Hand-over note, visit to a builder of crushing plants

They set a fixed boom beside each feed hopper to clear bridged rock, and want one rock breaker boom of the 6 m class, delivered with a digging bucket. They take 40 a year. Most go to quarries with one fitter and no crane of their own. It is a middle-priced product.

What they need:
- Bucket teeth reach 5 m from the slewing axis and 3.4 m below the plinth's top.
- It slews round and round without unwinding; a half turn with load takes 12 s at most.
- 400 kg in the bucket, anywhere in reach. A hammer of up to 400 kg can replace the bucket.
- 26 kN at the teeth.
- The hammer bracket is fixed: two 50 mm pins, 280 mm apart, 183 mm between the ears. It wants 60 L/min at 150 bar.
- The concrete plinth is 1.1 m square; anchors can be cast in. A walkway rail passes 800 mm from the slewing axis. The arm may pass above it, but the machine's rear must turn inside it.
- The bucket works between hopper ribs 900 mm apart.
- At most 2.4 t with bucket, without power unit: the hired hoist is rated for 2.5 t.

Their hydraulic power unit stands apart: 30 kW, 100 L/min, 200 bar at most, with a 24 V control supply and a radio remote.

Site: outdoors, stone dust, falling rock, hosing down. If a hose bursts or someone hits the stop button, the arm must stay where it is. If the remote fails, someone at the boom must be able to move it clear. Worn joints must be renewable on site without welding.

Our side: we are a steel fabricator. Forty a year will not pay for casting patterns or press dies, and welding distortion has to be expected on pieces this long.

The designer's answer:

**What the base has to hold**

The weight of a 400 kg load is not the worst case. A stalled tooth is. The arm then pushes on the plinth with whatever the lift cylinder can give, so I size that first and let it set the rest.

The power unit delivers 100 L/min. At 160 bar that is 100 × 160 / 600 = 27 kW, so I work at 160 bar, relieve the pump line at 200, and let each cylinder's load valve open at 240.

A 110 bore has 9,503 mm². At 200 bar on a lever of 420 mm it gives 80 kN m. The extreme is the load valve opening on the longest lever, 537 mm: 228 kN × 0.537 m = 122 kN m. The pedestal, ring and boom have to survive that.

**Turning without end**

Two cylinders pulling the column round would be cheaper than a slewing ring, but they stop short of a turn. I buy a four-point ball ring, 920 outside, with internal teeth of module 6. Thirty M20 screws on a 724 circle hold it. The worst one sees 4 × 122 / (30 × 0.724) = 22 kN, little beside an M20's preload in class 10.9. The ring's own static rating at 122 kN m is still to be confirmed with its supplier.

The drive is a 32 cm³ motor, a 20.25:1 planetary reducer and an 18-tooth pinion on 108 ring teeth. At 160 bar the motor gives 81 N m, so the column gets 81 × 20.25 × 6 × 0.82 = 8 kN m. With the arm out and loaded I count about 19,000 kg m², which takes 0.75 s to reach 18°/s. A half turn then takes 10.8 s. A pressure-compensated regulator in each slew port fixes the motor at 12 L/min, so no signal to its coils can overspeed it.

Hoses cannot twist for ever. If the valves stayed at the power unit, ten work lines would have to cross the turning joint. With the valve bank on the column only pressure, return, drain and one cable cross, through a rotary union with a slip ring. Its long stem brings the ports down to the pedestal's hose window, and a hand hole lets the fitter make them up.

The pedestal drum is 645 outside with a 20 wall, because three windows take 122° out of it. Across what remains I get about 43 MPa at 122 kN m. The window corners peak higher: I estimate about 100 MPa at 80 kN m and half as much again at the extreme, so they get strain gauges on the first one.

**Why the boom is bent**

A straight boom would be simpler to weld. But with the cylinder's head pin on the line between foot and nose, the pin distance would run from 930 to 1,790 mm. A cylinder with 860 stroke and some 440 of dead length cannot close to 930. Bending the boom lifts that pin 795 above the line, and the distance becomes 1,290 to 2,140, which a 110/60 × 850 cylinder covers.

The boom is a box of 8 mm sides and 10 mm back and belly, 260 wide and about 425 deep at the bend. Even if all 122 kN m acted there, the nominal stress is 122 × 10⁶ / (1.47 × 10⁶) = 83 MPa. The curved back also bends across its width between the sides, which that figure leaves out; this is the second place for gauges.

**Dipper and bucket cylinders**

The dipper cylinder is weakest when it pulls the dipper out, on a 191 lever. A 100/55 pulls 5,478 mm² × 16 = 88 kN there, or 16.7 kN m. Arm and load ask for 150 bar of the 160. A 90 bore with the same rod gives only 12.2 kN m, so it loses.

Its base lugs reach 100 mm down through slots in the boom's back and are welded between two full-depth diaphragms, so their couple goes into the sides and not into a flat plate. On the dipper the heel lugs stand 9.5 inboard of the sides and bend the seams, which therefore get a 6 fillet inside and out before the box is closed.

For 26 kN at teeth 990 mm from the pin, the bucket needs 25.7 kN m. On the linkage's longest lever, 310 mm, that is 83 kN: 165 bar on an 80 bore, just over my working pressure but under the relief. Two 375 rockers and a 350 link turn the bucket through 150°, which a cylinder acting directly on it could not do with a useful lever at both ends.

The bucket's lip is 170 × 35 wear steel. With the whole force on the middle tooth, taken square to the plate, it sees 26,000 × 776 / 4 / 31,000 = 163 MPa as a plain beam less its bevels, and some twist on top.

**Plates that move when welded**

With no patterns or dies, almost everything is laser- or plasma-cut S355, bent or rolled where needed and welded in jigs. Ring seats are faced and pin holes bored in line after welding.

Forks still come out wide or narrow. Each pin therefore has a shim pack under its head, made up from 0 to 6 mm, and the bushed joints are shimmed inside the fork as well. Pins are hardened 42CrMo4, 60 at the boom's foot and nose and 50 elsewhere, each held by a bolted keeper. The boom, dipper and tool joints run in pressed bronze bushes behind dust seals; cylinder eyes have spherical bearings. At the foot 228 kN on two 70 bushes is about 30 MPa, acceptable for slow swinging if it is greased.

A fork hole that wore in the lug itself would need welding and boring on site. So every fork hole is lined with a steel sleeve, 5 thick, pressed in after boring and changed like the bushes. That opens a 50 hole to 60 and leaves 22 of rim on the smallest lugs. Even if the lift cylinder's 228 kN pulled on such a pair, the nominal stress would be 228,000 / (4 × 22 × 20) = 130 MPa, against 106 round a 50 hole, so the lugs keep their size for now. The peak at the hole's edge and fatigue are not in that figure, and have to be worked out before release.

**Oil, wires and grease**

Six steel pipes run over the boom's back, with their ends staggered so that a spanner gets round the nuts. At the dipper joint the hoses pass through eyes outboard of the nose pin, out of the heel's sweep. The hammer lines end at shut-off valves on the dipper.

A hose that bursts can injure whoever stands beside it, so every pressure hose on the column and the arm wears a woven burst sleeve, which brings a 22 hose to about 26. The model leaves these sleeves out. Where six rise together they stand 28 apart in a wrap of 84 bore. One of 72 would put them 24 apart, too close for the sleeves.

Hand levers on the valve bank would be the plain way to move the arm when the remote fails. But pushed right out they would pass the rail at 800 − 720 = 80, which can crush a hand. So the spools' ends are closed, and a wired pendant, delivered with the boom, hangs outside the rail in sight of the arm. Its own amplifier feeds the coils without the radio's receiver. Its stop button is always live, because someone at the rail may reach for it while the radio is in use. A key switch in the cabinet changes over to the pendant and bridges only the radio's stop button.

The section spools add up to 217 L/min against a pump of 100, so axes slow down when used together. I accept that. At most five coils draw 1.2 A each, 6 A on an 8 A fuse.

**Assembly and service**

Stool, pedestal and ring go on the anchors, then the column. Union and slew drive are lowered in from above, and the deck with the valve bank is screwed on over them. Once its hoses and leads are off, four M16 screws free it again when the hoist must reach the drive. The lift cylinder, boom, dipper, the other two cylinders, linkage and bucket follow, pin by pin. Bushes, fork sleeves, seals, pins and shims all change without welding.

**Against the brief**

- Teeth reach: met, 5.6 m. Depth: met, 3.8 m. The full 6 m needs a hammer whose point stands about 1.4 m beyond its pin.
- Endless slewing: met. Half turn: 10.8 s calculated, to be timed.
- 400 kg anywhere: met on paper at 153 of 160 bar, with the boom near its top. That is thin, and to be tested.
- 26 kN at the teeth: missed over part of the travel. The bucket cylinder gives it only near its longest lever. The dipper cylinder holds it only from about 13° inside to 37° outside the position with the dipper plumb and the boom's chord 10.5° up. Beyond that its load valve gives way. More would need a larger cylinder and heavier lugs.
- Hammer mount: met, 50 pins, 280 apart, 183 between ears. A 400 kg hammer weighs less than the bucket with its load, but may reach further from the pin; its moment is still to be calculated. Supply of 60 L/min at 150 bar: set in its valve section, to be tested.
- Plinth: met for size, 880 anchor plate under the 920 ring. The worst of the twelve M24 anchors sees 4 × 122 / (12 × 0.79) = 51 kN. The cast-in frame that takes it isn't in the model; frame and concrete must be sized before release. Rail: met, about 615 at the valve shelf's corner.
- Bucket width: met, 812. Mass: met, about 2 t, to be weighed.
- Holding on a burst hose or stop: load valves sit on the cylinders and the slew brake is spring-applied; to be tested.
- Moving without the remote: by the wired pendant, as long as the pump runs; to be tested. Beside the rail the turning rear is not safe yet (point 2 below).
- Joints renewable without welding: met for pins, bushes, seals, eye bearings and the sleeves in the fork holes.
- One fitter, no crane: not shown. Props that hold the arm while a pin is out, and a puller for bushes and sleeves, have to be designed.
- Power unit: pressure and 24 V supply met. Power is only just enough: 27 kW of oil at 160 bar and full flow takes about 27 / 0.9 = 30 kW at the pump's shaft, so it is to be tested.
- Dust and hosing: to be tested. Falling rock: missed (point 1 below). Joints have dust seals and the junction box is IP66, but the valve bank and its hoses stand uncovered.
- Price: not costed.

One weakness stays. There are no angle sensors. With the dipper fully in, the teeth clear the lift cylinder by 100 and the ring by 30, but the operator must keep the bucket off the plinth. That stays open: the buyer must say whether it will do, or the arm needs sensors and a cut-out.

**Still to do**

The model below has none of this yet. Its release waits for 1, 2 and 4, and for the answers to 3.

1. A rock can burst an uncovered hose beside someone, and can cut its burst sleeve too. The valve bank needs a bolted steel hood that turns inside the rail and clears the boom's hoses at full lift. Its shape has to be worked out round the ten hoses that leave the bank's top. Those it leaves bare, above it and along the arm, need guards too.
2. The valve shelf's corner passes the rail at 800 − 615 = 185, which can trap the head or body of someone who leans over. The rail needs a mesh screen, kept below the arm's path. Its height has to be worked out from the walkway's level, which the builder must give.
3. Ask the buyer whether 26 kN over only that part of the travel will do. If not, both cylinders and their lugs must be sized again. Ask too whether the operator may be left to keep the bucket off the plinth. If not, the arm needs angle sensors and a cut-out.
4. Work out the peak stress and fatigue of the fork lugs, the hammer's moment, and the plinth's cast-in frame and concrete. Design the props and the puller.

design.py (build123d, millimetres) builds the pieces and their assembly, and ends with product, the parts list, where each made piece names the folder of its shop programs. Part 1 of 4:

FILE: design.py
"""Fixed hydraulic pedestal boom, 6 m class, on a slewing ring, with a digging bucket on its two-pin tool mount."""
import math
from collections import namedtuple

from build123d import *


# ---------------------------------------------------------------- axes and links
# The arm points along +y and its pins lie along x. Each link is drawn in its own plane: u along it, v toward its back.
PLINTH_H = 776
FOOT = Vector(80, 1150)  # boom foot pin: out from the slew axis, above the plinth
BOOM_LENGTH, BOOM_POSE = 3120, 10.5
DIPPER_LENGTH, DIPPER_POSE = 1580, -90
BUCKET_CRANK, CRANK_POSE = 280, 136  # between the two tool pins; its angle from the dipper's axis
ROCKER_LENGTH, LINK_LENGTH = 375, 350
SLEW_RANGE, BOOM_RANGE, DIPPER_RANGE, TOOL_RANGE = (-180, 180), (-60, 50), (-52, 68), (-149.2, 0.8)
# With the crowd cylinder at the end of its stroke, the teeth pass the lift cylinder by 100 and the slewing ring by 30, whatever boom and bucket do.
LIFT_BASE = Vector(340, 680)  # on the column
LIFT_HEAD, CROWD_BASE = Vector(1450, 795), Vector(2090, 1005)  # on the boom
CROWD_HEAD, TILT_BASE, ROCKER_PIVOT = Vector(-320, 215), Vector(-70, 320), Vector(1360, 8)  # on the dipper

# ---------------------------------------------------------------- fits and fastening
ROOT = 0.1  # fit-up gap where a cut edge meets a bent or round face
LEAD = 1  # lead-in chamfer
PIN_PLAY, BUSH_GRIP, END_PLAY, PILOT_PLAY = 0.06, 0.08, 0.5, 0.2
BUSH_EASE = 0.12  # a bush is bored over size: pressed in, it closes by 0.07 and runs with 0.1 of play
CLEAR = {5: 5.5, 6: 6.6, 8: 9, 10: 11, 12: 13.5, 16: 17.5, 20: 22, 24: 26}
PITCH = {5: 0.8, 6: 1, 8: 1.25, 10: 1.5, 12: 1.75, 16: 2, 20: 2.5}
HEX = {8: (13, 5.3), 10: (16, 6.4), 20: (30, 12.5)}  # ISO 4017: across flats, head height
NUT = {20: (30, 18), 24: (36, 21.5)}  # ISO 4032
WASHER = {20: (21, 37, 3), 24: (25, 44, 4)}  # ISO 7089: bore, outside, thickness
SOCKET = {6: (10, 5), 8: (13, 6), 10: (16, 8), 16: (24, 14), 20: (30, 17)}  # ISO 4762: head, key
BUTTON = {5: (9.5, 2.75, 3), 8: (14, 4.4, 5)}  # ISO 7380: head, height, key
LOCK = {10: (10.7, 16.6, 2.5), 16: (17, 25.4, 3.4)}  # DIN 25201-4 wedge-lock pairs: bore, outside, thickness

# ---------------------------------------------------------------- stool and pedestal
ANCHOR_PLATE_D, ANCHOR_PLATE_BORE, ANCHOR_PLATE_T = 880, 560, 20
ANCHOR_PCD, ANCHORS, ANCHOR_D = 790, 12, 24
ANCHOR_DEPTH = 250  # only the rods' tops: they go on down to a frame that is cast into the plinth
DRUM_D, STOOL_H, PEDESTAL_H = 645, 140, 156
STOOL_T, PEDESTAL_T = 12, 20  # the pedestal's wall carries 80 kN m past its three windows
GUSSET_W, GUSSET_H, GUSSET_T, GUSSET_TOE = 62, 115, 12, 12
FLANGE_D, FLANGE_BORE, FLANGE_T = 800, 590, 28  # the pedestal's base flange, as faced after welding
SEAT_T, PILOT_H = 32, 3  # stool flange, ring flange and turntable, as faced after welding, and their pilots
BOLTS, BOLT_D, INNER_PCD, OUTER_PCD = 30, 20, 724, 876
OUTER_START = 180 / BOLTS  # so the outer circle's holes lie 25 or more from every plate that is welded on the turntable
DOWEL_D, DOWEL_L, DOWEL_BEARING = 12, 50, 90  # ISO 2338: it clocks the pedestal on the stool
Window = namedtuple("Window", "bearing across height radius")  # across: an angle; radius: of its corners
INSPECTION_WINDOW, HOSE_WINDOW = Window(-12, 20, 65, 12), Window(54, 48, 84, 35)
HAND_HOLE = Window(142, 54, 100, 35)  # the lines are made up on the union's stem through it
WINDOWS, WINDOW_R = (INSPECTION_WINDOW, HOSE_WINDOW, HAND_HOLE), 10
HAND_COVER_ACROSS, HAND_COVER_H, HAND_SCREWS = 70, 126, (64, 50)  # its screws' pitch: an angle and a height
BULKHEAD_W, BULKHEAD_H, BULKHEAD_T, BULKHEAD_HOLES, SOCKET_AT = 280, 110, 20, (-43, 43), 104  # behind the hose window
STOOL_TOP = ANCHOR_PLATE_T + STOOL_H
PEDESTAL_FOOT = STOOL_TOP + SEAT_T + FLANGE_T
WINDOW_LEVEL = PEDESTAL_FOOT + PEDESTAL_H / 2
RING_FOOT = PEDESTAL_FOOT + PEDESTAL_H + SEAT_T

# ---------------------------------------------------------------- slewing ring and drive
RING_D, BALL_PCD, RING_H, RING_STEP, RING_GAP = 920, 800, 90, 10, 2
BALL_D, BALLS = 40, 54
RING_PILOT_D, RING_RECESS = 680, 15
RING_NIPPLES, NIPPLE_POCKET = 6, 14
FILLER_D, FILLER_BEARING, FILLER_SEAM = 44, -132, 1.5  # the plug behind which the balls are filled in
MODULE, RING_TEETH, PINION_TEETH, SHIFT, BACKLASH = 6, 108, 18, 0.5, 0.2
PINION_W, ROOT_FILLET, PINION_DROP = 70, 1.6, 115  # face width, the teeth's root radius, its underside below the drive's flange
SPLINES, SPLINE_BORE, SPLINE_D, SPLINE_W, SPLINE_R = 8, 46, 54, 9, 0.6  # ISO 14, 8 x 46 x 54
END_PLATE_D, END_PLATE_T, END_SCREW_PITCH = 75, 8, 24
DRIVE_OFFSET = MODULE * (RING_TEETH - PINION_TEETH) / 2
DRIVE_SPIGOT, DRIVE_FLANGE_D, DRIVE_FLANGE_T, DRIVE_PCD, DRIVE_SCREWS = 150, 230, 20, 200, 8
DRIVE_SEAT_D, DRIVE_SEAT_DEPTH = 236, 1  # faced into the turntable after welding
DRIVE_D, DRIVE_H, MOTOR_D, MOTOR_H, HEAD_H = 170, 225, 120, 60, 34
EYE_BOLT_D, EYE_BOLT_L, EYE_BOLT_COLLAR, EYE_BOLT_RING = 10, 17, (25, 6), (25, 45)  # DIN 580; the collar's diameter and height, the ring's inside and outside
ANNULUS_D, SUN_D, PLANETS = 140, 40, 3  # pitch circles of both planetary stages
STAGE_RATIO = 1 + ANNULUS_D / SUN_D
TAPER_BORE, TAPER_D, TAPER_W, TAPER_AT = 60, 95, 23, (-25, 30)  # 32012
OUTPUT_STAGE, INPUT_STAGE, BRAKE_AT = (72, 112), (128, 156), 172  # heights inside the drive
ROTOR_D, BRAKE_BORE = 32, 40
MOTOR_PISTONS, MOTOR_PISTON_D, MOTOR_PISTON_PCD, SWASH_ANGLE = 9, 18, 64, 12.5  # 32 cm3 a turn
SWASH_AT, SLIPPER_H, MOTOR_BLOCK_AT = 14, 2.5, 27  # heights over the motor's foot, and of a piston's end over the swash plate
MOTOR_PORTS, MOTOR_DRAIN = (-36, 0), 36
TABLE_TOP = RING_FOOT + RING_STEP + RING_H + SEAT_T
TABLE_BORE, GREASE_HOLE, GREASE_FITTING_H = 180, Vector(135, -295), 22  # the hole drops grease on the ring's teeth
KEY_HOLE = Vector(-INNER_PCD / 2, 0)  # as the column turns, each of the inner ring's screws comes under this plugged hole

# ---------------------------------------------------------------- rotary union and slip ring on the slew axis
UNION_D, UNION_H, UNION_FLANGE_D, UNION_FLANGE_T, UNION_PCD, UNION_SCREWS = 140, 150, 240, 14, 212, 6
UNION_BOSS_D, UNION_BOSS_AT, UNION_BEARINGS, UNION_GROOVES = 44, 88, (60, 0, -60), (35, 75, 115)  # pressure, return, case drain
SLIP_RING_D, SLIP_RING_H = 110, 80
STEM_D, STEM_COLLAR_D, STEM_COLLAR_H, STEM_NECK_D, STEM_PLAY = 100, 120, 15, 90, 0.1
STEM_DROP = TABLE_TOP - WINDOW_LEVEL  # its ports face the hose window, so that the lines run straight in
STEM_FOOT_L, STEM_FOOT_W, STEM_FOOT_SPAN = 100, 110, (-53, 25)  # its underside and top, from those ports
STEM_WAYS = (Vector(0, -33, 0), Vector(0, 33, 0), Vector(28, 0, -35))  # the same three: each bore's place and its port's height; X points to the window
FORK_REACH, FORK_H, FORK_PRONG, FORK_PLAY, FORK_LEAD = 84, 30, 12, 2, 3
STAY_T, STAY_ROOT, STAY_TIP = 20, (20, 140), (50, 100)  # heights over the pedestal's foot

# ---------------------------------------------------------------- column
CHEEK_T, CHEEK_IN = 20, 220
CHEEK_OUT = CHEEK_IN + CHEEK_T
CHEEK_REAR, CHEEK_FRONT, CHEEK_KNEE, CHEEK_TOP, CHEEK_SHOULDER, CHEEK_CREST = -285, 318, 690, 1232, 1100, (-155, 128)
LIFTING_HOLE, LIFTING_HOLE_D = Vector(-137, 1188), 36
HATCH_AT, COVER_W, COVER_H, COVER_T, COVER_LAP, COVER_R = Vector(5, 658), 220, 210, 3, 30, 25
RATING_AT, RATING_W, RATING_H, RATING_T = Vector(-144, 1047), 140, 55, 1
RIB_AT, RIB_W, RIB_H, RIB_KNEE, RIB_CREST, RIB_COPE = 150, 144, 475, 275, 50, (55, 78)
WALL_H, WALL_HOLE, WALL_HOLE_D, GROMMET_WALL, GROMMET_RIM = 460, Vector(130, 120), 70, 5, 3
TIE_TOP, TIE_W, TIE_PLAY = 1020, 160, 1  # tie, brackets and shelf are one bolted deck, which comes off for a hoist to reach drive and union
LEDGE_W, DECK_SCREW_AT, DECK_SCREW_PITCH = 75, 170, 110
BRACKET_T, BRACKET_H, BRACKET_AT, BRACKET_SPAN, BRACKET_CHIN = 12, 48, (-200, 10), (-550, -140), 55
SHELF_T, SHELF_AT, SHELF_W, SHELF_L = 10, Vector(-95, -442), 320, 240
SHELF_TOP = TIE_TOP + BRACKET_H + SHELF_T
LUG_T, LUG_IN, LUG_R, COLUMN_LUG_REACH = 20, 36.5, 52, Vector(80, 95)
LUG_OUT = LUG_IN + LUG_T

# ---------------------------------------------------------------- valve bank and its neighbours
SECTIONS, SECTION_W, BANK_END_W, BANK_L, BANK_H = 5, 42, 45, 140, 105
BANK_PORT_PITCH, BANK_SCREWS, BANK_THREAD = 60, (268, 100), 20
BANK_W = SECTIONS * SECTION_W + 2 * BANK_END_W
SECTION_FLOWS = {"hammer": 60, "tool": 40, "dipper": 55, "boom": 50, "slew": 12}  # L/min at full stroke, from the left
REGULATOR_L, REGULATOR_BORE, ORIFICE_D, ORIFICE_T = 45, 11, 3, 2  # one in each of the slew section's work ports
SUPPLY_PORTS = (40, 88)  # heights of T and P on the inlet section
SPOOL_D, SPOOL_NECK, SPOOL_AT, SPOOL_STROKE = 16, 10, 56, 7
CHAMBER_D, GALLERY_D, TANK_GALLERY = 26, 14, 55  # each gallery and work port opens into a ring chamber round the spool
SPOOL_LAND, SPOOL_END_LAND, SPOOL_ENDS = (21.5, 36), 64, (-107, 160)  # from the spool's middle
SPRING_ROOM, SPRING_SEAT_T, CAP_FACE = (82, 106), 2, 118
TIE_RODS = ((-28, 22), (28, 22), (-55, 88))
SPOOL_CAP_L, SPOOL_CAP_SPAN, SPOOL_WAY = 48, (40, 72), 3  # closed caps in place of hand levers, which would pass too near the rail
COIL_L, COIL_PLUG, COIL_STUD = 62, Vector(0, 150, 112), (27, 1.5)
BOX_AT, BOX_W, BOX_L, BOX_H, BOX_SCREWS, GLAND_PITCH, GLAND_H = Vector(-95, -178), 140, 70, 45, 160, 26, 20
DIVIDER_AT, DIVIDER_W, DIVIDER_L, DIVIDER_H, DIVIDER_SCREWS = Vector(135, -250), 90, 50, 95, 112
DIVIDER_OUTLETS, DIVIDER_INLET = (22, 47, 72), 112
SLEEVE_AT, SLEEVE_BORE, SLEEVE_D, SLEEVE_L = Vector(-130, -420, 1490), 84, 92, 165  # the wrap round six hoses, each 26 over its burst sleeve

# ---------------------------------------------------------------- boom
SIDE_T, SKIN_T, LIP, WEB_T = 8, 10, 10, 8  # side plates, top and bottom plates, their overhang, diaphragms
BOOM_HALF, BOOM_FOOT_HALF = 120, 165  # over the side plates: outer leg, foot
LEG_ANGLE, TAPER_END, KINK_R = 41, 1500, 20  # the lower leg tapers in plan up to a slight fold
BACK_APEX, BACK_R, BACK_END = Vector(1378, 1445), 350, Vector(2880, 284)
BELLY_APEX, BELLY_R, BELLY_END = Vector(1366, 952), 220, Vector(2800, 82)
FOOT_BOSS_D, FOOT_BOSS_HALF, FOOT_DEPTH = 130, 180, 60
NOSE_T, NOSE_R, NOSE_LAP = 25, 85, 120
NOSE_OUT = BOOM_HALF + NOSE_T
CHEEK_BOSS_D = 120
FOOT_WEB_AT, KNEE_WEB_AT, OUTER_WEB_AT, NOSE_WEB_IN, END_WEB_IN, VENT_D = 700, 1440, 390, 135, 50, 8  # along the belly
LIFT_LUG_SPAN, TOE = (255, 450), 12
BACK_RIB_AT, CROWD_TONGUE, SLOT_PLAY = 760, 100, 0.5  # the crowd lugs reach down through slots in the back, between the outer diaphragm and this rib
CROWD_HOLLOW, CROWD_HOLLOW_R = Vector(145, 15), 90  # it lets each lug run out flat under the barrel
BOOM_EYE_BEARING, BOOM_EYE_H, BOOM_EYE_R, BOOM_EYE_ACROSS = 74, 60, 40, 30  # the lifting eye on the crown; across: an angle of the bend

# ---------------------------------------------------------------- dipper, linkage, bucket
DIPPER_T, DIPPER_HALF, DIPPER_LIP, DIPPER_BEND_R = 8, 74, 8, 28
DIPPER_CREST, DIPPER_SHOULDER, DIPPER_HEEL = Vector(90, 225), Vector(-100, 125), Vector(-100, -80)
PIVOT_BOSS_D, TIP_BOSS_D, TIP_DEPTH, LINK_BOSS_D, LINK_HALF = 120, 115, 52, 90, 90
DIPPER_WEB_AT, HEEL_LUG_TOE, HEEL_HOLLOW, HEEL_HOLLOW_R = 420, 250, Vector(68, 332), 80
STRIP_SPAN, STRIP_W, STRIP_T, STRIP_PITCH, STRIP_POINT = (1050, 1630), 45, 6, 76, 40  # two wear strips along the dipper's belly
SHIM_T = 1  # nominal: each is picked from 0.5 to 2 to suit the fork as welded
SIDE_GAP = SHIM_T + END_PLAY
PIVOT_BOSS_HALF = BOOM_HALF - SIDE_GAP
CHEEK_BOSS_L = CHEEK_IN - FOOT_BOSS_HALF - SIDE_GAP
EAR_IN = LINK_HALF + SIDE_GAP
EAR_OUT = EAR_IN + LUG_T
ROCKER_WAIST, ROCKER_WAIST_R = 72, 300
KNUCKLE_BOSS_L, LINK_BAR_IN, LINK_BAR_W, LINK_WEB_L, LINK_WEB_T = 53, 53, 66, 170, 10
BUCKET_HALF, BUCKET_T, BUCKET_SIDE_T, BUCKET_RIM = 400, 8, 12, 8
BUCKET_IN = BUCKET_HALF - BUCKET_SIDE_T
BUCKET_PATH = ((150, 85), (-125, 85, 40), (-125, 415, 130), (330, 620, 400), (663, 485))
EDGE_W, EDGE_T = 170, 35  # the whole breakout force on the middle tooth bends it to 160 MPa
EDGE_BEVEL, EDGE_HEEL = 14, 16  # bevels of 45 degrees: on both faces in front, and down to the shell's weld behind
WEAR_PLATE_T, WEAR_PLATE_AT = 6, Vector(10, 434)  # on each side, from this corner down over the lip's end
BUCKET_EYE_AT, BUCKET_EYE_IN, BUCKET_EYE_L, BUCKET_EYE_R, BUCKET_EYE_D = 280, 230, 90, 17, 14  # two shackle eyes on the back
TEETH, TOOTH_PITCH, TOOTH_W, TOOTH_L, TOOTH_GRIP = 5, 165, 60, 100, 80
EAR_TOES = (135, 325)  # the ear's feet on the mounting face and on the back
BRACE = (Vector(EAR_TOES[0], BUCKET_PATH[0][1] + BUCKET_T), Vector(BUCKET_PATH[1][0] + BUCKET_T, EAR_TOES[1]))  # it closes a torsion box under the ears
BRACE_TAB, BRACE_TAB_H, BRACE_SNIPE = 280, 16, 8  # a gusset stands in that box under each ear, with a tab through the brace and sniped tips
BUCKET_GUSSET_AT = EAR_IN + LUG_T / 2

# ---------------------------------------------------------------- pins and bushes
Size = namedtuple("Size", "pin seat bush shim")  # pin, bush seat, bush length, shim's outside
MAIN, SMALL = Size(60, 75, 70, 100), Size(50, 62, 44, 85)
FORK_SLEEVE_T, FORK_SLEEVE_EASE = 5, 0.07  # a steel sleeve lines each fork hole; pressed in, its bore closes to the hole's nominal size
DUST_SEAL_W, DUST_SEAL_SINK, DUST_SEAL_BITE, BOSS_RELIEF = 4, 0.5, 0.9, 4
BUSH_SINK = DUST_SEAL_W + DUST_SEAL_SINK
GROOVE_W, GROOVE_DEPTH, GREASE_WAY_D, CHANNEL_W = 5, 1.5, 5, 6
PIN_HEAD_T, PIN_HEAD_RIM, PIN_TAIL, SLOT_R = 8, 6, 20, 0.5
HEAD_SHIM_T = 3  # spare grip: a pack under each head, made up from 0 to 6, so that the keeper finds its slot on a fork that is welded 3 too wide or too narrow
UNDERCUT_W, UNDERCUT_DEPTH, UNDERCUT_R, UNDERCUT_RAMP = 4, 0.4, 0.8, 1.5  # under the head, for the grinding wheel
KEEPER_T, KEEPER_W, KEEPER_L, KEEPER_PITCH, KEEPER_BITE, KEEPER_PLAY = 8, 30, 80, 50, 8, 0.3
NIPPLE_D, NIPPLE_THREAD, NIPPLE_BORE = 10, 10, 9  # DIN 71412, M10 x 1

# ---------------------------------------------------------------- cylinders and lines
# stub: from the gland to the pin when closed; clock: where the valve sits round the barrel; turn: 180 if its ports face the rod; straps hold the tube
Ram = namedtuple("Ram", "bore rod tube closed stroke stub valve_at clock turn straps", defaults=[0, ()])
LIFT = Ram(110, 60, 127, 1290, 850, 125, 770, 135)
CROWD = Ram(100, 55, 115, 1090, 670, 110, 300, -90)
TILT = Ram(80, 50, 95, 1105, 630, 110, 330, 45, 180, (475, 680))
EYE_D, EYE_W, EYE_SEAT, EYE_SPAN = 96, 56, 75, 71  # spherical plain bearing GE 50 with its spacers
CAP_AT, CAP_END, GLAND_FLANGE, GLAND_IN, PISTON_NUT = 80, 112, 25, 65, 35
EYE_NECK, EYE_SOCKET, EYE_THREAD, ROD_STEP, RAM_THREAD_L = 52, 40, 42, 14, 35
PAD_H, VALVE_L, VALVE_W, VALVE_H, VALVE_SCREWS, VALVE_PORT_PITCH = 30, 90, 70, 45, (40, 54), 34
RAM_TUBE_D, RAM_PORT_D, RAM_PORT_BORE, STRAP_W, STRAP_T = 16, 30, 8, 20, 2
PIPE_D, PIPE_WALL, PIPE_PITCH, PIPE_PAIR_AT, PIPE_BEND_R, PIPE_STUB, PIPE_KICK = 20, 2.5, 36, 92, 50, 105, 90
CLAMP_L, CLAMP_W, CLAMP_HALF_H, CLAMP_PLATE_T, CLAMP_COVER_T = 67, 30, 18, 5, 3  # DIN 3015-3, group 3
PIPE_LIFT = CLAMP_PLATE_T + CLAMP_HALF_H
# Each pipe starts with a stub on the lower leg and ends with a kick on the outer: the place and angle of both. They are staggered, so that a spanner gets round every nut.
Run = namedtuple("Run", "start stub end kick")
HAMMER_PIPE, TILT_PIPE, CROWD_PIPE, CROWD_ROD_PIPE = Run(520, 85, 1540, 25), Run(200, 70, 1620, 15), Run(90, 60, 380, 25), Run(150, 60, 460, 25)
STUB_CLAMPS = [(290, 1), (290, -1), (255, 0)]  # along the leg; right, left or middle. Each stands just behind a stub's bend
LOWER_CLAMPS = STUB_CLAMPS + [(at, side) for at in (640, 1540) for side in (1, -1, 0)]
OUTER_CLAMPS = [(at, side) for at in (520, 1450) for side in (1, -1)] + [(335, 0)]
Port = namedtuple("Port", "thread pitch stud flats ferrule length hose")  # ISO 1179-2 studs; hose EN 857 2SC, which bends to R 130, 200 and 75
HALF_INCH, THREE_QUARTER, QUARTER = Port(21, 1.814, 14, 27, 27, 62, 22), Port(26.4, 1.814, 16, 32, 35, 72, 29), Port(13.2, 1.337, 12, 19, 19, 45, 14)
RUN_OUT, PIPE_SOCKET, PIPE_NUT = 3, 16, 36  # a port's thread beyond its stud; ISO 8434-1 union 20S
COCK_L, COCK_W, COCK_H, COCK_SCREWS, COCK_PAD = 70, 60, 40, 44, (84, 74, 12)
COCK_AT = (Vector(640, 60), Vector(535, 45))  # right, left
GUARD_D, GUARD_AT, GUARD_SPAN, GUARD_H, GUARD_R = 12, 325, (-45, 165), 70, 20  # the hoop over the hose on the dipper's right side
GUIDE_AT, GUIDE_SPAN, GUIDE_H = Vector(-130, 70), (35, 105), 90  # an eye of the same bar on each nose plate: from the pin, along and toward the top edge; out from the face
ELBOW_H, ELBOW_REACH, ELBOW_NUT, ELBOW_BORE = 34, 25, 10, 12  # it leads the left tilt hose across the front of the barrel
SOCKET_STUD, SOCKET_THREAD, SOCKET_H, PLUG_D, PLUG_L, PLUG_GRIP = (25, 1.5), 23, 24, 28, 72, 12  # M23 feed-through
CONTROL_D, LEAD_D, GREASE_LINE_D = 12, 6, 6
PRESSURE, RELIEF, LOAD_RELIEF = 160, 200, 240  # bar: working, at the bank's relief valve, at which a load valve lets a held cylinder give way
BREAKOUT = 26000  # N at the teeth, from the tilt cylinder on its longest lever; the crowd cylinder holds it with the dipper between about -13 and 37, and gives way beyond


# ---------------------------------------------------------------- plane geometry
def polar(length, angle):
    return Vector(length * math.cos(math.radians(angle)), length * math.sin(math.radians(angle)))


def bearing(way):
    return math.degrees(math.atan2(way.Y, way.X))


def frame(at, angle=0, z=0):
    return Location((at.X, at.Y, z), (0, 0, angle))


def toward(start, end, distance, left=0):
    """The point so far from start toward end, and so far to the left of that line."""
    angle = bearing(end - start)
    return start + polar(distance, angle) + polar(left, angle + 90)


def corner(at, radius=0):
    return at.X, at.Y, radius


def turns(path):
    """For each corner (x, y, radius) of an open path: its point, its radius, and the bearings that arrive and leave."""
    points = [Vector(*c[:2]) for c in path]
    ways = [bearing(b - a) for a, b in zip(points, points[1:])]
    return [(p, c[2] if len(c) > 2 else 0, a, a + (b - a + 180) % 360 - 180) for p, c, a, b in zip(points, path, ways[:1] + ways, ways + ways[-1:])]


def beside(path, left):
    """The path moved to its left."""
    return [corner(p + polar(left / math.cos(math.radians(b - a) / 2), (a + b) / 2 + 90), r and r - math.copysign(1, b - a) * left) for p, r, a, b in turns(path)]


def outline(*corners):
    """A sketch from corners (x, y) or (x, y, radius)."""
    with BuildSketch() as sketch:
        with BuildLine():
            Polyline(*[c[:2] for c in corners], close=True)
        make_face()
        for x, y, *radius in corners:
            if any(radius):
                fillet(sketch.vertices().sort_by_distance((x, y, 0))[0], radius[0])
    return sketch.sketch


def band(path, thickness):
    """The section of a bent plate that lies to the left of the path."""
    return outline(*path, *beside(path, thickness)[::-1])


def belt(*wheels):
    """A sketch wrapped counter-clockwise round (centre, radius); a negative radius is a hollow, 0 a sharp corner."""
    runs = []
    for (a, ra), (b, rb) in zip(wheels, wheels[1:] + wheels[:1]):
        out = bearing(b - a) - math.degrees(math.acos((ra - rb) / (b - a).length))
        runs.append((a + polar(ra, out), b + polar(rb, out), out))
    with BuildSketch() as sketch:
        with BuildLine():
            for (centre, radius), (_, arrive, before), (leave, end, after) in zip(wheels, runs[-1:] + runs, runs):
                if radius:
                    wrap = (after - before) % 360 if radius > 0 else -((before - after) % 360)
                    ThreePointArc(arrive, centre + polar(radius, before + wrap / 2), leave)
                Line(leave, end)
        make_face()
    return sketch.sketch


def off_boss(centre, diameter, to, left, thickness):
    """Where a plate that runs toward a point begins on a boss: its inner edge lies on the boss, and its outer face passes the centre at 'left'."""
    angle = bearing(to - centre) - math.degrees(math.asin(left / (to - centre).length))
    return centre + polar(math.sqrt((diameter / 2) ** 2 - (abs(left) - thickness) ** 2), angle) + polar(left, angle + 90)


def span(start, angle, a, b):
    """How far it is from start, along the angle, to the line through a and b."""
    return (a - start).cross(b - a).Z / polar(1, angle).cross(b - a).Z


def turned(*profile):
    """Revolves corners (radius, z) about Z in the open builder."""
    revolve(Plane.XZ * outline(*profile), Axis.Z)


def rod_along(plane, diameter, start, end, mode=Mode.ADD):
    """A round from start to end along the plane's normal, in the open builder."""
    with BuildSketch(plane.offset(start)) as sketch:
        Circle(diameter / 2)
    extrude(sketch.sketch, end - start, dir=plane.z_dir, mode=mode)


def hexagon_along(plane, flats, start, end, mode=Mode.ADD):
    with BuildSketch(plane.offset(start)) as sketch:
        RegularPolygon(flats / 2, 6, major_radius=False)
    extrude(sketch.sketch, end - start, dir=plane.z_dir, mode=mode)


def axis_plane(at, way):
    return Plane(origin=at, z_dir=way)


UP = (Align.CENTER, Align.CENTER, Align.MIN)
ORIGIN, NOSE, TIP = Vector(0, 0), Vector(BOOM_LENGTH, 0), Vector(DIPPER_LENGTH, 0)

BACK_START, BELLY_START = off_boss(ORIGIN, FOOT_BOSS_D, BACK_APEX, FOOT_DEPTH, SKIN_T), off_boss(ORIGIN, FOOT_BOSS_D, BELLY_APEX, -FOOT_DEPTH, SKIN_T)
BOOM_BACK = [corner(BACK_START), corner(BACK_APEX, BACK_R), corner(BACK_END)]
BOOM_BELLY = [corner(BELLY_START), corner(BELLY_APEX, BELLY_R), corner(BELLY_END)]
LOWER_BACK, OUTER_BACK = bearing(BACK_APEX - BACK_START), bearing(BACK_END - BACK_APEX)
LOWER_BELLY, OUTER_BELLY = bearing(BELLY_APEX - BELLY_START), bearing(BELLY_END - BELLY_APEX)
TOE_IN = math.degrees(math.atan((BOOM_FOOT_HALF - BOOM_HALF) / TAPER_END))
LEG_PLAN = Plane(origin=(0, 0, 0), x_dir=polar(1, LEG_ANGLE), z_dir=polar(1, LEG_ANGLE - 90))  # along the lower leg, and across the boom

DIPPER_BELLY_END = off_boss(TIP, TIP_BOSS_D, DIPPER_HEEL, TIP_DEPTH, DIPPER_T)
DIPPER_BELLY_START = toward(DIPPER_HEEL, DIPPER_BELLY_END, -DIPPER_LIP)
DIPPER_BACK_END = off_boss(TIP, TIP_BOSS_D, DIPPER_CREST, -TIP_DEPTH, DIPPER_T)
DIPPER_BACK = [corner(DIPPER_HEEL + Vector(0, DIPPER_T + ROOT)), corner(DIPPER_SHOULDER, DIPPER_BEND_R), corner(DIPPER_CREST, DIPPER_BEND_R), corner(DIPPER_BACK_END)]
DIPPER_BELLY = [corner(DIPPER_HEEL), corner(DIPPER_BELLY_END)]

EAR_PIN = polar(BUCKET_CRANK, CRANK_POSE)
REACH = TIP + EAR_PIN - ROCKER_PIVOT
ROCKER_POSE = bearing(REACH) + math.degrees(math.acos((ROCKER_LENGTH**2 + REACH.length**2 - LINK_LENGTH**2) / (2 * ROCKER_LENGTH * REACH.length)))
KNUCKLE = ROCKER_PIVOT + polar(ROCKER_LENGTH, ROCKER_POSE)
FLOOR_END, _, FLOOR_ANGLE, _ = turns(BUCKET_PATH)[-1]


def boom_half(at):
    """Half the boom's width over its side plates, at a point of its plane."""
    return BOOM_HALF + max(TAPER_END - at.dot(LEG_PLAN.x_dir), 0) * math.tan(math.radians(TOE_IN))


def keeper_holes(size):
    return [(size.pin / 2 - KEEPER_BITE + KEEPER_W / 2, side * KEEPER_PITCH / 2) for side in (1, -1)]


def pin_eye(at, size, keeper=None):
    """A line-bored seat for a fork's sleeve, with its lead-in and, in the direction 'keeper', two M10 holes, in the open builder."""
    seat = size.pin / 2 + FORK_SLEEVE_T
    with Locations(Plane(origin=at, z_dir=(0, 0, -1))):
        CounterSinkHole(seat, seat + LEAD, counter_sink_angle=90)
    if keeper is not None:
        with Locations(frame(at, keeper)), Locations(*keeper_holes(size)):
            Hole(10 / 2)


# ---------------------------------------------------------------- stool and pedestal
def make_anchor_plate():
    with BuildPart() as plate:
        with BuildSketch():
            Circle(ANCHOR_PLATE_D / 2)
            Circle(ANCHOR_PLATE_BORE / 2, mode=Mode.SUBTRACT)
            with PolarLocations(ANCHOR_PCD / 2, ANCHORS):
                Circle(CLEAR[ANCHOR_D] / 2, mode=Mode.SUBTRACT)
        extrude(amount=ANCHOR_PLATE_T)
    return plate.part


def make_stool_drum():
    with BuildPart() as drum:
        Cylinder(DRUM_D / 2, STOOL_H, align=UP)
        Hole(DRUM_D / 2 - STOOL_T)
    return drum.part


def make_stool_gusset():
    with BuildPart() as gusset:
        extrude(outline((TOE, 0), (GUSSET_W, 0), (GUSSET_W, GUSSET_TOE), (GUSSET_TOE, GUSSET_H), (0, GUSSET_H), (0, TOE)), GUSSET_T)
    return gusset.part


DOWEL_AT = polar(INNER_PCD / 2, DOWEL_BEARING)


def make_stool_flange():
    with BuildPart() as flange:
        Cylinder(FLANGE_D / 2, SEAT_T, align=UP)
        Cylinder((FLANGE_BORE - PILOT_PLAY) / 2, SEAT_T + PILOT_H, align=UP)  # centres the pedestal
        chamfer(flange.edges().group_by(Axis.Z)[-1], LEAD)
        Hole(ANCHOR_PLATE_BORE / 2)
        with PolarLocations(INNER_PCD / 2, BOLTS):
            Hole(CLEAR[BOLT_D] / 2)
        with Locations(DOWEL_AT):
            Hole(DOWEL_D / 2)
    return flange.part


def make_base_flange():
    with BuildPart() as flange:
        Cylinder(FLANGE_D / 2, FLANGE_T, align=UP)
        with Locations(Plane(origin=ORIGIN, z_dir=(0, 0, -1))):
            CounterSinkHole(FLANGE_BORE / 2, FLANGE_BORE / 2 + LEAD, counter_sink_angle=90)
        with PolarLocations(INNER_PCD / 2, BOLTS):
            Hole(CLEAR[BOLT_D] / 2)
        with Locations(DOWEL_AT):
            Hole((DOWEL_D + PILOT_PLAY) / 2)
    return flange.part


def make_dowel():
    with BuildPart() as dowel:
        Cylinder(DOWEL_D / 2, DOWEL_L, align=UP)
        chamfer(dowel.edges().filter_by(GeomType.CIRCLE), DOWEL_D / 10)
    return dowel.part


def hand_screw_places(radius):
    """Round the hand hole, with Z outward."""
    across, high = HAND_SCREWS
    return [Rot(0, 0, HAND_HOLE.bearing + a * across / 2) * Location((radius, 0, (PEDESTAL_H + b * high) / 2), (0, 90, 0)) for a in (-1, 1) for b in (-1, 1)]


def make_pedestal_drum():
    with BuildPart() as drum:
        Cylinder(DRUM_D / 2, PEDESTAL_H, align=UP)
        Hole(DRUM_D / 2 - PEDESTAL_T)
        for at, across, height, radius in WINDOWS:
            with BuildSketch(Plane.XZ.rotated((0, 0, at - across / 2))):
                with Locations((DRUM_D / 2, PEDESTAL_H / 2)):
                    Rectangle(4 * PEDESTAL_T, height)
            revolve(revolution_arc=across, mode=Mode.SUBTRACT)
            fillet([e for e in drum.edges(Select.LAST).filter_by(GeomType.LINE) if abs(e.length - PEDESTAL_T) < 0.01], radius)
        for place in hand_screw_places(DRUM_D / 2):
            rod_along(Plane(place), 8, -2 * PEDESTAL_T, PEDESTAL_T, Mode.SUBTRACT)
    return drum.part


HAND_COVER_R = (DRUM_D + ROOT) / 2  # inside


def make_hand_hole_cover():
    with BuildPart() as cover:
        with BuildSketch(Plane.XZ.rotated((0, 0, HAND_HOLE.bearing - HAND_COVER_ACROSS / 2))):
            with Locations((HAND_COVER_R + COVER_T / 2, PEDESTAL_H / 2)):
                Rectangle(COVER_T, HAND_COVER_H)
        revolve(revolution_arc=HAND_COVER_ACROSS)
        fillet([e for e in cover.edges().filter_by(GeomType.LINE) if abs(e.length - COVER_T) < 0.01], WINDOW_R)
        for place in hand_screw_places(HAND_COVER_R):
            rod_along(Plane(place), CLEAR[8], -COVER_T, 2 * COVER_T, Mode.SUBTRACT)
    return cover.part


def make_ring_flange():
    with BuildPart() as flange:
        Cylinder(FLANGE_D / 2, SEAT_T, align=UP)
        Cylinder((RING_PILOT_D - PILOT_PLAY) / 2, SEAT_T + PILOT_H, align=UP)  # centres the inner ring
        chamfer(flange.edges().group_by(Axis.Z)[-1], LEAD)
        Hole(FLANGE_BORE / 2)
        with PolarLocations(INNER_PCD / 2, BOLTS):
            Hole(BOLT_D / 2)
    return flange.part


def make_union_stay():
    """It keeps the union's stem from turning. X is the radius, Y the height over the pedestal's foot."""
    wall, tip = math.sqrt((DRUM_D / 2 - PEDESTAL_T) ** 2 - (STAY_T / 2) ** 2) - ROOT / 2, STEM_FOOT_L / 2 + 2 * FORK_PLAY
    with BuildPart() as stay:
        extrude(outline(*[(wall, z) for z in STAY_ROOT], *[(tip, z, WINDOW_R) for z in STAY_TIP[::-1]]), STAY_T)
    return stay.part


# ---------------------------------------------------------------- slewing ring (bought), z = 0 at its foot
RACE_AT = (RING_H + RING_STEP) / 2


def gear_outline(teeth, inner, outer, thickening, root_fillet=0):
    """Involute teeth between two radii, the first on +X."""
    pitch_r, pressure = MODULE * teeth / 2, math.radians(20)
    involute = lambda angle: math.tan(angle) - angle
    at_pitch = (MODULE * (math.pi / 2 + 2 * SHIFT * math.tan(pressure)) + thickening) / (2 * pitch_r)
    half = lambda r: math.degrees(at_pitch + involute(pressure) - involute(math.acos(pitch_r * math.cos(pressure) / r)))
    low = inner + root_fillet
    radii, foot = [low + (outer - low) * step for step in (0, 0.1, 0.3, 0.6, 1)], half(low) + math.degrees(root_fillet / inner)
    with BuildSketch() as sketch:
        with BuildLine():
            for middle in (k * 360 / teeth for k in range(teeth)):
                for side in (-1, 1):
                    flank = [polar(r, middle + side * half(r)) for r in radii]
                    if root_fillet:
                        RadiusArc(polar(inner, middle + side * foot), flank[0], -side * 1.1 * root_fillet)
                        Spline(*flank)
                    else:
                        ThreePointArc(flank[0], flank[3], flank[-1])
                RadiusArc(polar(outer, middle - half(outer)), polar(outer, middle + half(outer)), -outer)
                RadiusArc(polar(inner, middle + foot), polar(inner, middle + 360 / teeth - foot), -inner)
        make_face()
    return sketch.sketch


def raceway():
    with Locations((0, 0, RACE_AT)):
        Torus(BALL_PCD / 2, BALL_D / 2 + 0.15, mode=Mode.SUBTRACT)


def make_inner_ring():
    pitch_r = MODULE * RING_TEETH / 2
    with BuildPart() as ring:
        Cylinder((BALL_PCD - RING_GAP) / 2, RING_H, align=UP)
        Cylinder(RING_PILOT_D / 2, RING_RECESS, align=UP, mode=Mode.SUBTRACT)
        raceway()
        with Locations((0, 0, RING_H)), PolarLocations(INNER_PCD / 2, BOLTS):
            CounterBoreHole(CLEAR[BOLT_D] / 2, SOCKET[BOLT_D][0] / 2 + 1, BOLT_D + 2)
        extrude(gear_outline(RING_TEETH, pitch_r - (0.8 - SHIFT) * MODULE, pitch_r + (1.25 + SHIFT) * MODULE, BACKLASH), RING_H, dir=(0, 0, 1), mode=Mode.SUBTRACT)
    return ring.part


def ring_nipple_places():
    return [Rot(0, 0, k * 360 / RING_NIPPLES) * Location((RING_D / 2 - NIPPLE_POCKET, 0, RACE_AT), (0, 90, 0)) for k in range(RING_NIPPLES)]


def make_outer_ring():
    with BuildPart() as ring:
        with Locations((0, 0, RING_STEP)):
            Cylinder(RING_D / 2, RING_H, align=UP)
        chamfer(ring.edges().filter_by(GeomType.CIRCLE), 2)
        Hole((BALL_PCD + RING_GAP) / 2)
        raceway()
        with PolarLocations(OUTER_PCD / 2, BOLTS, OUTER_START):
            Hole(CLEAR[BOLT_D] / 2)
        with BuildSketch(axis_plane((0, 0, RACE_AT), polar(1, FILLER_BEARING)).offset(RING_D / 2)):
            Circle(FILLER_D / 2 + FILLER_SEAM)
            Circle(FILLER_D / 2, mode=Mode.SUBTRACT)
        extrude(amount=-2 * FILLER_SEAM, mode=Mode.SUBTRACT)
        for port in map(Plane, ring_nipple_places()):
            rod_along(port, 20, 0, NIPPLE_POCKET, Mode.SUBTRACT)
            rod_along(port, NIPPLE_D, -NIPPLE_THREAD, 0, Mode.SUBTRACT)
            rod_along(port, GREASE_WAY_D, -BALL_D, 0, Mode.SUBTRACT)
    return ring.part


def make_ball_set():
    with BuildPart() as balls:
        with Locations((0, 0, RACE_AT)):
            with PolarLocations(BALL_PCD / 2, BALLS):
                Sphere(BALL_D / 2)
            with PolarLocations(BALL_PCD / 2 * math.cos(math.pi / BALLS), BALLS, 180 / BALLS):
                Cylinder(BALL_D / 3, BALL_D / 2, rotation=(90, 0, 0))  # spacers
    return balls.part


def make_lower_lip_seal():
    inner = (BALL_PCD - RING_GAP) / 2
    with BuildPart() as seal:
        turned((inner, RING_STEP - 7), (inner + 4, RING_STEP - 7), (inner + 10, RING_STEP - 0.1), (inner + 8, RING_STEP - 0.1), (inner, RING_STEP - 4))
    return seal.part


def make_upper_lip_seal():
    outer = (BALL_PCD + RING_GAP) / 2
    with BuildPart() as seal:
        turned((outer, RING_H + 3), (outer, RING_H + 6), (outer - 4, RING_H + 6), (outer - 10, RING_H + 0.1), (outer - 8, RING_H + 0.1))
    return seal.part


# ---------------------------------------------------------------- column
def make_turntable():
    """z = 0 is its top."""
    with BuildPart() as table:
        with BuildSketch():
            Circle(RING_D / 2)
        extrude(amount=-SEAT_T)
        rod_along(Plane.XY, BALL_PCD + RING_GAP - PILOT_PLAY, -SEAT_T - PILOT_H, 0)  # centres it in the outer ring
        chamfer(table.edges().group_by(Axis.Z)[0], LEAD)
        Hole(TABLE_BORE / 2)
        with PolarLocations(OUTER_PCD / 2, BOLTS, OUTER_START):
            Hole(BOLT_D / 2)
        with PolarLocations(UNION_PCD / 2, UNION_SCREWS, 180 / UNION_SCREWS):
            Hole(10 / 2)
        with Locations(KEY_HOLE):
            Hole(SCREW_PLUG_D / 2)
        with Locations(GREASE_HOLE):
            Hole(NIPPLE_D / 2)
        with Locations((0, -DRIVE_OFFSET)):
            CounterBoreHole(DRIVE_SPIGOT / 2, DRIVE_SEAT_D / 2, DRIVE_SEAT_DEPTH)
            with PolarLocations(DRIVE_PCD / 2, DRIVE_SCREWS):
                Hole(16 / 2)
    return table.part


FOOT_KEEPER = -90
COVER_SCREWS = [HATCH_AT + Vector(a * (COVER_W - COVER_LAP) / 2, b * (COVER_H - COVER_LAP) / 2) for a in (-1, 1) for b in (-1, 1)]
RATING_SCREWS = [RATING_AT + Vector(a * (RATING_W / 2 - 10), 0) for a in (-1, 1)]


def cheek(hatch):
    with BuildPart() as plate:
        extrude(outline((CHEEK_REAR, TABLE_TOP), (CHEEK_FRONT, TABLE_TOP), (CHEEK_FRONT, CHEEK_KNEE, 50), (CHEEK_CREST[1], CHEEK_TOP, 50), (CHEEK_CREST[0], CHEEK_TOP, 50),
                        (CHEEK_REAR, CHEEK_SHOULDER, 50)), CHEEK_T)
        pin_eye(FOOT, MAIN, FOOT_KEEPER)
        with Locations(LIFTING_HOLE):
            Hole(LIFTING_HOLE_D / 2)
        if hatch:
            with BuildSketch(), Locations(HATCH_AT):
                RectangleRounded(COVER_W - 2 * COVER_LAP, COVER_H - 2 * COVER_LAP, COVER_R)
            extrude(amount=CHEEK_T, mode=Mode.SUBTRACT)
            with Locations(*COVER_SCREWS):
                Hole(8 / 2)
            with Locations(*RATING_SCREWS):
                Hole(5 / 2)
    return plate.part


def make_right_cheek():
    return cheek(hatch=True)


def make_left_cheek():
    return cheek(hatch=False)


def make_cheek_boss():
    with BuildPart() as boss:
        Cylinder(CHEEK_BOSS_D / 2, CHEEK_BOSS_L, align=UP)
        Hole(MAIN.pin / 2 + FORK_SLEEVE_T)
        chamfer(boss.edges().filter_by(GeomType.CIRCLE), LEAD)
    return boss.part


def make_access_cover():
    with BuildPart() as cover:
        with BuildSketch():
            RectangleRounded(COVER_W, COVER_H, COVER_R)
            with Locations(*[at - HATCH_AT for at in COVER_SCREWS]):
                Circle(CLEAR[8] / 2, mode=Mode.SUBTRACT)
        extrude(amount=COVER_T)
    return cover.part


def make_rating_plate():
    with BuildPart() as plate:
        with BuildSketch():
            RectangleRounded(RATING_W, RATING_H, 4)
            with Locations(*[at - RATING_AT for at in RATING_SCREWS]):
                Circle(CLEAR[5] / 2, mode=Mode.SUBTRACT)
        extrude(amount=RATING_T)
    return plate.part


def make_side_rib():
    wide, high = RIB_COPE
    with BuildPart() as rib:
        extrude(outline((wide, 0), (RIB_W, 0), (RIB_W, RIB_KNEE, 40), (RIB_CREST, RIB_H, 20), (0, RIB_H), (0, high), (wide, high, 22)), CHEEK_T)
    return rib.part


def make_front_wall():
    with BuildPart() as wall:
        extrude(outline((TOE - CHEEK_IN, 0), (CHEEK_IN - TOE, 0), (CHEEK_IN, TOE), (CHEEK_IN, WALL_H), (-CHEEK_IN, WALL_H), (-CHEEK_IN, TOE)), CHEEK_T)
        with Locations(WALL_HOLE, (-WALL_HOLE.X, WALL_HOLE.Y)):
            Hole(WALL_HOLE_D / 2)
    return wall.part


def make_wall_grommet():
    seat = WALL_HOLE_D / 2
    bore, rim, near, far = seat - GROMMET_WALL, seat + GROMMET_RIM, -GROMMET_RIM, CHEEK_T + GROMMET_RIM
    with BuildPart() as grommet:
        turned((bore, near, 2), (rim, near, 2), (rim, 0), (seat, 0), (seat, CHEEK_T), (rim, CHEEK_T), (rim, far, 2), (bore, far, 2))
    return grommet.part


TIE_AT = Vector(0, CHEEK_REAR + TIE_W / 2)
BOX_FIXINGS = [BOX_AT + Vector(side * BOX_SCREWS / 2, 0) for side in (-1, 1)]
DIVIDER_FIXINGS = [DIVIDER_AT + Vector(side * DIVIDER_SCREWS / 2, 0) for side in (-1, 1)]
BANK_FIXINGS = [Vector(a * BANK_SCREWS[0] / 2, b * BANK_SCREWS[1] / 2) for a in (-1, 1) for b in (-1, 1)]


def make_deck_ledge():
    """X runs inward from the cheek."""
    with BuildPart() as ledge:
        extrude(outline((0, -TIE_W / 2), (LEDGE_W, -TIE_W / 2, TOE), (LEDGE_W, TIE_W / 2, TOE), (0, TIE_W / 2)), CHEEK_T)
        with Locations((CHEEK_IN - DECK_SCREW_AT, 0)), GridLocations(0, DECK_SCREW_PITCH, 1, 2):
            Hole(CLEAR[16] / 2)
    return ledge.part


def make_rear_tie():
    with BuildPart() as tie:
        Box(2 * (CHEEK_IN - TIE_PLAY), TIE_W, CHEEK_T, align=UP)
        with Locations(*[at - TIE_AT for at in BOX_FIXINGS + DIVIDER_FIXINGS]):
            Hole(6 / 2)
        with GridLocations(2 * DECK_SCREW_AT, DECK_SCREW_PITCH, 2, 2):
            Hole(16 / 2)
    return tie.part


def make_shelf_bracket():
    rear, front = BRACKET_SPAN
    with BuildPart() as bracket:
        extrude(outline((rear + BRACKET_CHIN, 0, 20), (front, 0), (front, TOE), (CHEEK_REAR, BRACKET_H), (rear, BRACKET_H), (rear, BRACKET_H - 6)), BRACKET_T)
    return bracket.part


def make_valve_shelf():
    with BuildPart() as shelf:
        with BuildSketch():
            RectangleRounded(SHELF_W, SHELF_L, 12)
        extrude(amount=SHELF_T)
        with Locations(*BANK_FIXINGS):
            Hole(CLEAR[10] / 2)
    return shelf.part


LIFT_BASE_KEEPER = 150  # across the cylinder, so that the pin's grease hole lies where it bends least


def make_column_lug():
    wall, (toe, crest, _) = RIB_AT + CHEEK_T, COLUMN_LUG_REACH + LIFT_BASE
    corners = (Vector(toe, TABLE_TOP), Vector(toe, TABLE_TOP + TOE)), (Vector(wall + TOE, crest), Vector(wall, crest), Vector(wall, TABLE_TOP + TOE), Vector(wall + TOE, TABLE_TOP))
    with BuildPart() as lug:
        extrude(belt(*[(c, 0) for c in corners[0]], (LIFT_BASE, LUG_R), *[(c, 0) for c in corners[1]]), LUG_T)
        pin_eye(LIFT_BASE, SMALL, LIFT_BASE_KEEPER)
    return lug.part

# ---------------------------------------------------------------- slew drive (bought) and pinion, z = 0 on the drive's seat
def spline_outline(play):
    """Corners of the straight-sided spline; its gaps lie just inside the bore."""
    half = SPLINE_W / 2 + play
    foot, crest = math.sqrt((SPLINE_BORE / 2 - 0.2) ** 2 - half**2), math.sqrt((SPLINE_D / 2 + 4 * play) ** 2 - half**2)
    corners = ((foot, -1, 0), (crest, -1, SPLINE_R), (crest, 1, SPLINE_R), (foot, 1, 0))
    return [corner(polar(r, k * 360 / SPLINES) + polar(side * half, k * 360 / SPLINES + 90), radius) for k in range(SPLINES) for r, side, radius in corners]


def make_pinion():
    pitch_r = MODULE * PINION_TEETH / 2
    with BuildPart() as pinion:
        extrude(gear_outline(PINION_TEETH, pitch_r - (1.25 - SHIFT) * MODULE, pitch_r + (1 + SHIFT) * MODULE, -BACKLASH, ROOT_FILLET), PINION_W, dir=(0, 0, 1))
        with Locations((0, 0, PINION_W)):
            CounterSinkHole(SPLINE_BORE / 2, SPLINE_BORE / 2 + LEAD, counter_sink_angle=90)
        extrude(outline(*spline_outline(0)), PINION_W, dir=(0, 0, 1), mode=Mode.SUBTRACT)
    return pinion.part


END_SCREWS = [(side * END_SCREW_PITCH / 2, 0) for side in (-1, 1)]


def make_pinion_end_plate():
    with BuildPart() as plate:
        Cylinder(END_PLATE_D / 2, END_PLATE_T, align=UP)
        with Locations(*END_SCREWS):
            Hole(CLEAR[10] / 2)
    return plate.part


def make_drive_housing():
    foot, low, high = -SEAT_T - PILOT_H - 3, TAPER_AT[0] + TAPER_W, TAPER_AT[1]
    bore, seat, spigot, body, flange = ANNULUS_D / 2, TAPER_D / 2, (DRIVE_SPIGOT - PILOT_PLAY) / 2, DRIVE_D / 2, DRIVE_FLANGE_D / 2
    with BuildPart() as housing:
        turned((seat, foot), (spigot - 2, foot), (spigot, foot + 2), (spigot, 0), (flange, 0), (flange, DRIVE_FLANGE_T), (body - 8, DRIVE_FLANGE_T),
               (body - 8, OUTPUT_STAGE[0] - 20), (body, OUTPUT_STAGE[0] - 10), (body, DRIVE_H - 10), (body - 10, DRIVE_H), (MOTOR_D / 2 - 12, DRIVE_H),
               (MOTOR_D / 2 - 12, DRIVE_H - 12), (bore - 8, DRIVE_H - 12), (bore - 8, BRAKE_AT), (ROTOR_D / 2, BRAKE_AT), (ROTOR_D / 2, BRAKE_AT - 8), (bore, BRAKE_AT - 8),
               (bore, high + TAPER_W + 2), (seat, high + TAPER_W + 2), (seat, high), (seat - 5, high), (seat - 5, low), (seat, low))
        with PolarLocations(DRIVE_PCD / 2, DRIVE_SCREWS):
            Hole(CLEAR[16] / 2)
    return housing.part


SHAFT_END = END_PLAY - PINION_DROP  # short of the pinion's face, so that the end plate clamps it
PLANET_D, PLANET_AT, PLANET_PIN_D = (ANNULUS_D - SUN_D) / 2, (ANNULUS_D + SUN_D) / 4, 20


def carrier(low, high):
    """A planet carrier below a stage, with its pins, in the open builder."""
    rod_along(Plane.XY, ANNULUS_D - 16, low - 12, low - 1)
    with Locations((0, 0, low - 1)), PolarLocations(PLANET_AT, PLANETS):
        Cylinder(PLANET_PIN_D / 2, high - low + 1, align=UP)


def make_output_shaft():
    with BuildPart() as shaft:
        rod_along(Plane.XY, TAPER_BORE, PINION_W - PINION_DROP, OUTPUT_STAGE[0] - 12)
        extrude(Pos(0, 0, SHAFT_END) * outline(*spline_outline(-0.05)), PINION_W, dir=(0, 0, 1))
        carrier(*OUTPUT_STAGE)
        for x, y in END_SCREWS:
            rod_along(axis_plane((x, y, -PINION_DROP), (0, 0, 1)), 10, 0, 28, Mode.SUBTRACT)
    return shaft.part


def make_input_carrier():
    with BuildPart() as part:
        rod_along(Plane.XY, SUN_D - 0.4, OUTPUT_STAGE[0] - 0.8, INPUT_STAGE[0] - 12)  # sun of the output stage
        carrier(*INPUT_STAGE)
    return part.part


def planet(low, high):
    with BuildPart() as wheel:
        rod_along(Plane.XY, PLANET_D - 0.4, low - 1, high)
        rod_along(Plane.XY, PLANET_PIN_D, low - 1, high, Mode.SUBTRACT)
    return wheel.part


def make_motor_rotor():
    block = DRIVE_H + MOTOR_BLOCK_AT
    with BuildPart() as rotor:
        rod_along(Plane.XY, SUN_D - 0.4, INPUT_STAGE[0] - 0.8, INPUT_STAGE[1])  # sun of the input stage
        rod_along(Plane.XY, ROTOR_D - 0.2, INPUT_STAGE[1], block)
        for k in range(3):
            rod_along(Plane.XY, ANNULUS_D - 24, BRAKE_AT + 0.2 + 6 * k, BRAKE_AT + 2.8 + 6 * k)  # brake discs
        rod_along(Plane.XY, MOTOR_D - 30, block, DRIVE_H + MOTOR_H - 0.2)  # cylinder block
        for k in range(MOTOR_PISTONS):
            at = polar(MOTOR_PISTON_PCD / 2, k * 360 / MOTOR_PISTONS)
            rod_along(axis_plane(at, (0, 0, 1)), MOTOR_PISTON_D, DRIVE_H + SWASH_AT + SLIPPER_H + at.X * math.tan(math.radians(SWASH_ANGLE)), block)  # pistons
    return rotor.part


def make_brake_plate():
    with BuildPart() as plate:
        Cylinder((ANNULUS_D - 16) / 2, 3, align=UP)
        Hole(BRAKE_BORE / 2)
    return plate.part


def make_brake_piston():
    with BuildPart() as piston:
        rod_along(Plane.XY, ANNULUS_D - 16, BRAKE_AT + 15, BRAKE_AT + 28)
        rod_along(Plane.XY, BRAKE_BORE, BRAKE_AT, DRIVE_H, Mode.SUBTRACT)
        with Locations((0, 0, BRAKE_AT + 28)), PolarLocations(54, 10):
            Cylinder(6, DRIVE_H - 12 - BRAKE_AT - 28, align=UP)  # springs
    return piston.part


def make_motor_case():
    top = DRIVE_H + MOTOR_H
    with BuildPart() as case:
        rod_along(Plane.XY, MOTOR_D - 24, DRIVE_H, top)
        split(bisect_by=axis_plane((0, 0, DRIVE_H + SWASH_AT), (-math.tan(math.radians(SWASH_ANGLE)), 0, 1)), keep=Keep.BOTTOM)  # swash plate
        with BuildSketch(Plane.XY.offset(DRIVE_H)):
            Circle(MOTOR_D / 2)
            Circle(MOTOR_D / 2 - 12, mode=Mode.SUBTRACT)
        extrude(amount=MOTOR_H)
        rod_along(Plane.XY, ROTOR_D, DRIVE_H, top, Mode.SUBTRACT)
    return case.part


MOTOR_MIDDLE = DRIVE_H + MOTOR_H + HEAD_H / 2
MOTOR_SOCKETS = [Location((x, MOTOR_D / 2, MOTOR_MIDDLE), (-90, 0, 0)) for x in MOTOR_PORTS]
DRAIN_SOCKET = Location((MOTOR_DRAIN, MOTOR_D / 2, MOTOR_MIDDLE), (-90, 0, 0))
EYE_BOLT_SEAT = Pos(0, 0, DRIVE_H + MOTOR_H + HEAD_H)


def tap_ports(places, port):
    for place in places:
        rod_along(Plane(place), port.thread, -port.stud - RUN_OUT, 0, Mode.SUBTRACT)


def make_motor_head():
    """The valve plate, the counterbalance valve and its two cross-port relief cartridges."""
    with BuildPart() as head:
        with BuildSketch(Plane.XY.offset(DRIVE_H + MOTOR_H)):
            RectangleRounded(MOTOR_D, MOTOR_D, 10)
        extrude(amount=HEAD_H)
        for x in (-32, 32):
            cartridge = axis_plane((x, -MOTOR_D / 2, MOTOR_MIDDLE), (0, -1, 0))
            hexagon_along(cartridge, 26, 0, 14)
            rod_along(cartridge, 18, 14, 36)
        tap_ports(MOTOR_SOCKETS, HALF_INCH)
        tap_ports([DRAIN_SOCKET], QUARTER)
        rod_along(Plane(EYE_BOLT_SEAT), EYE_BOLT_D, -EYE_BOLT_L - RUN_OUT, 0, Mode.SUBTRACT)
    return head.part


def make_eye_bolt():
    (collar, high), (inside, outside) = EYE_BOLT_COLLAR, EYE_BOLT_RING
    with BuildPart() as bolt:
        rod_along(Plane.XY, EYE_BOLT_D, -EYE_BOLT_L, 0)
        rod_along(Plane.XY, collar, 0, high)
        with Locations((0, 0, outside / 2 + LEAD)):
            Torus((outside + inside) / 4, (outside - inside) / 4, rotation=(90, 0, 0))
    return bolt.part


def make_taper_cup():
    with BuildPart() as cup:
        turned((TAPER_D / 2 - 3, 5.5), (TAPER_D / 2, 5.5), (TAPER_D / 2, TAPER_W), (TAPER_D / 2 - 8, TAPER_W))
    return cup.part


def make_taper_cone():
    with BuildPart() as cone:
        turned((TAPER_BORE / 2, 0), (TAPER_BORE / 2 + 8, 0), (TAPER_D / 2 - 3.1, 5.5), (TAPER_D / 2 - 8.1, TAPER_W), (TAPER_BORE / 2, TAPER_W))
    return cone.part


def make_shaft_seal():
    with BuildPart() as seal:
        turned((TAPER_BORE / 2 + 0.05, 0), (TAPER_D / 2, 0), (TAPER_D / 2, 10), (TAPER_D / 2 - 3, 10), (TAPER_D / 2 - 3, 3),
               (TAPER_BORE / 2 + 3, 3), (TAPER_BORE / 2 + 3, 8), (TAPER_BORE / 2 + 0.05, 8))
    return seal.part


# ---------------------------------------------------------------- rotary union (bought), z = 0 on the turntable; its seals and brushes are left out
UNION_WAYS = (THREE_QUARTER, THREE_QUARTER, QUARTER)
UNION_TOP = UNION_H + SLIP_RING_H
UNION_INLETS = [frame(polar(UNION_BOSS_AT, at), z=UNION_H) for at in UNION_BEARINGS]
UNION_OUTLETS = [Location((STEM_FOOT_L / 2, at.Y, at.Z - STEM_DROP), (0, 90, 0)) for at in STEM_WAYS]
STEM_GLAND = Location((0, 0, STEM_FOOT_SPAN[0] - STEM_DROP), (180, 0, 0))
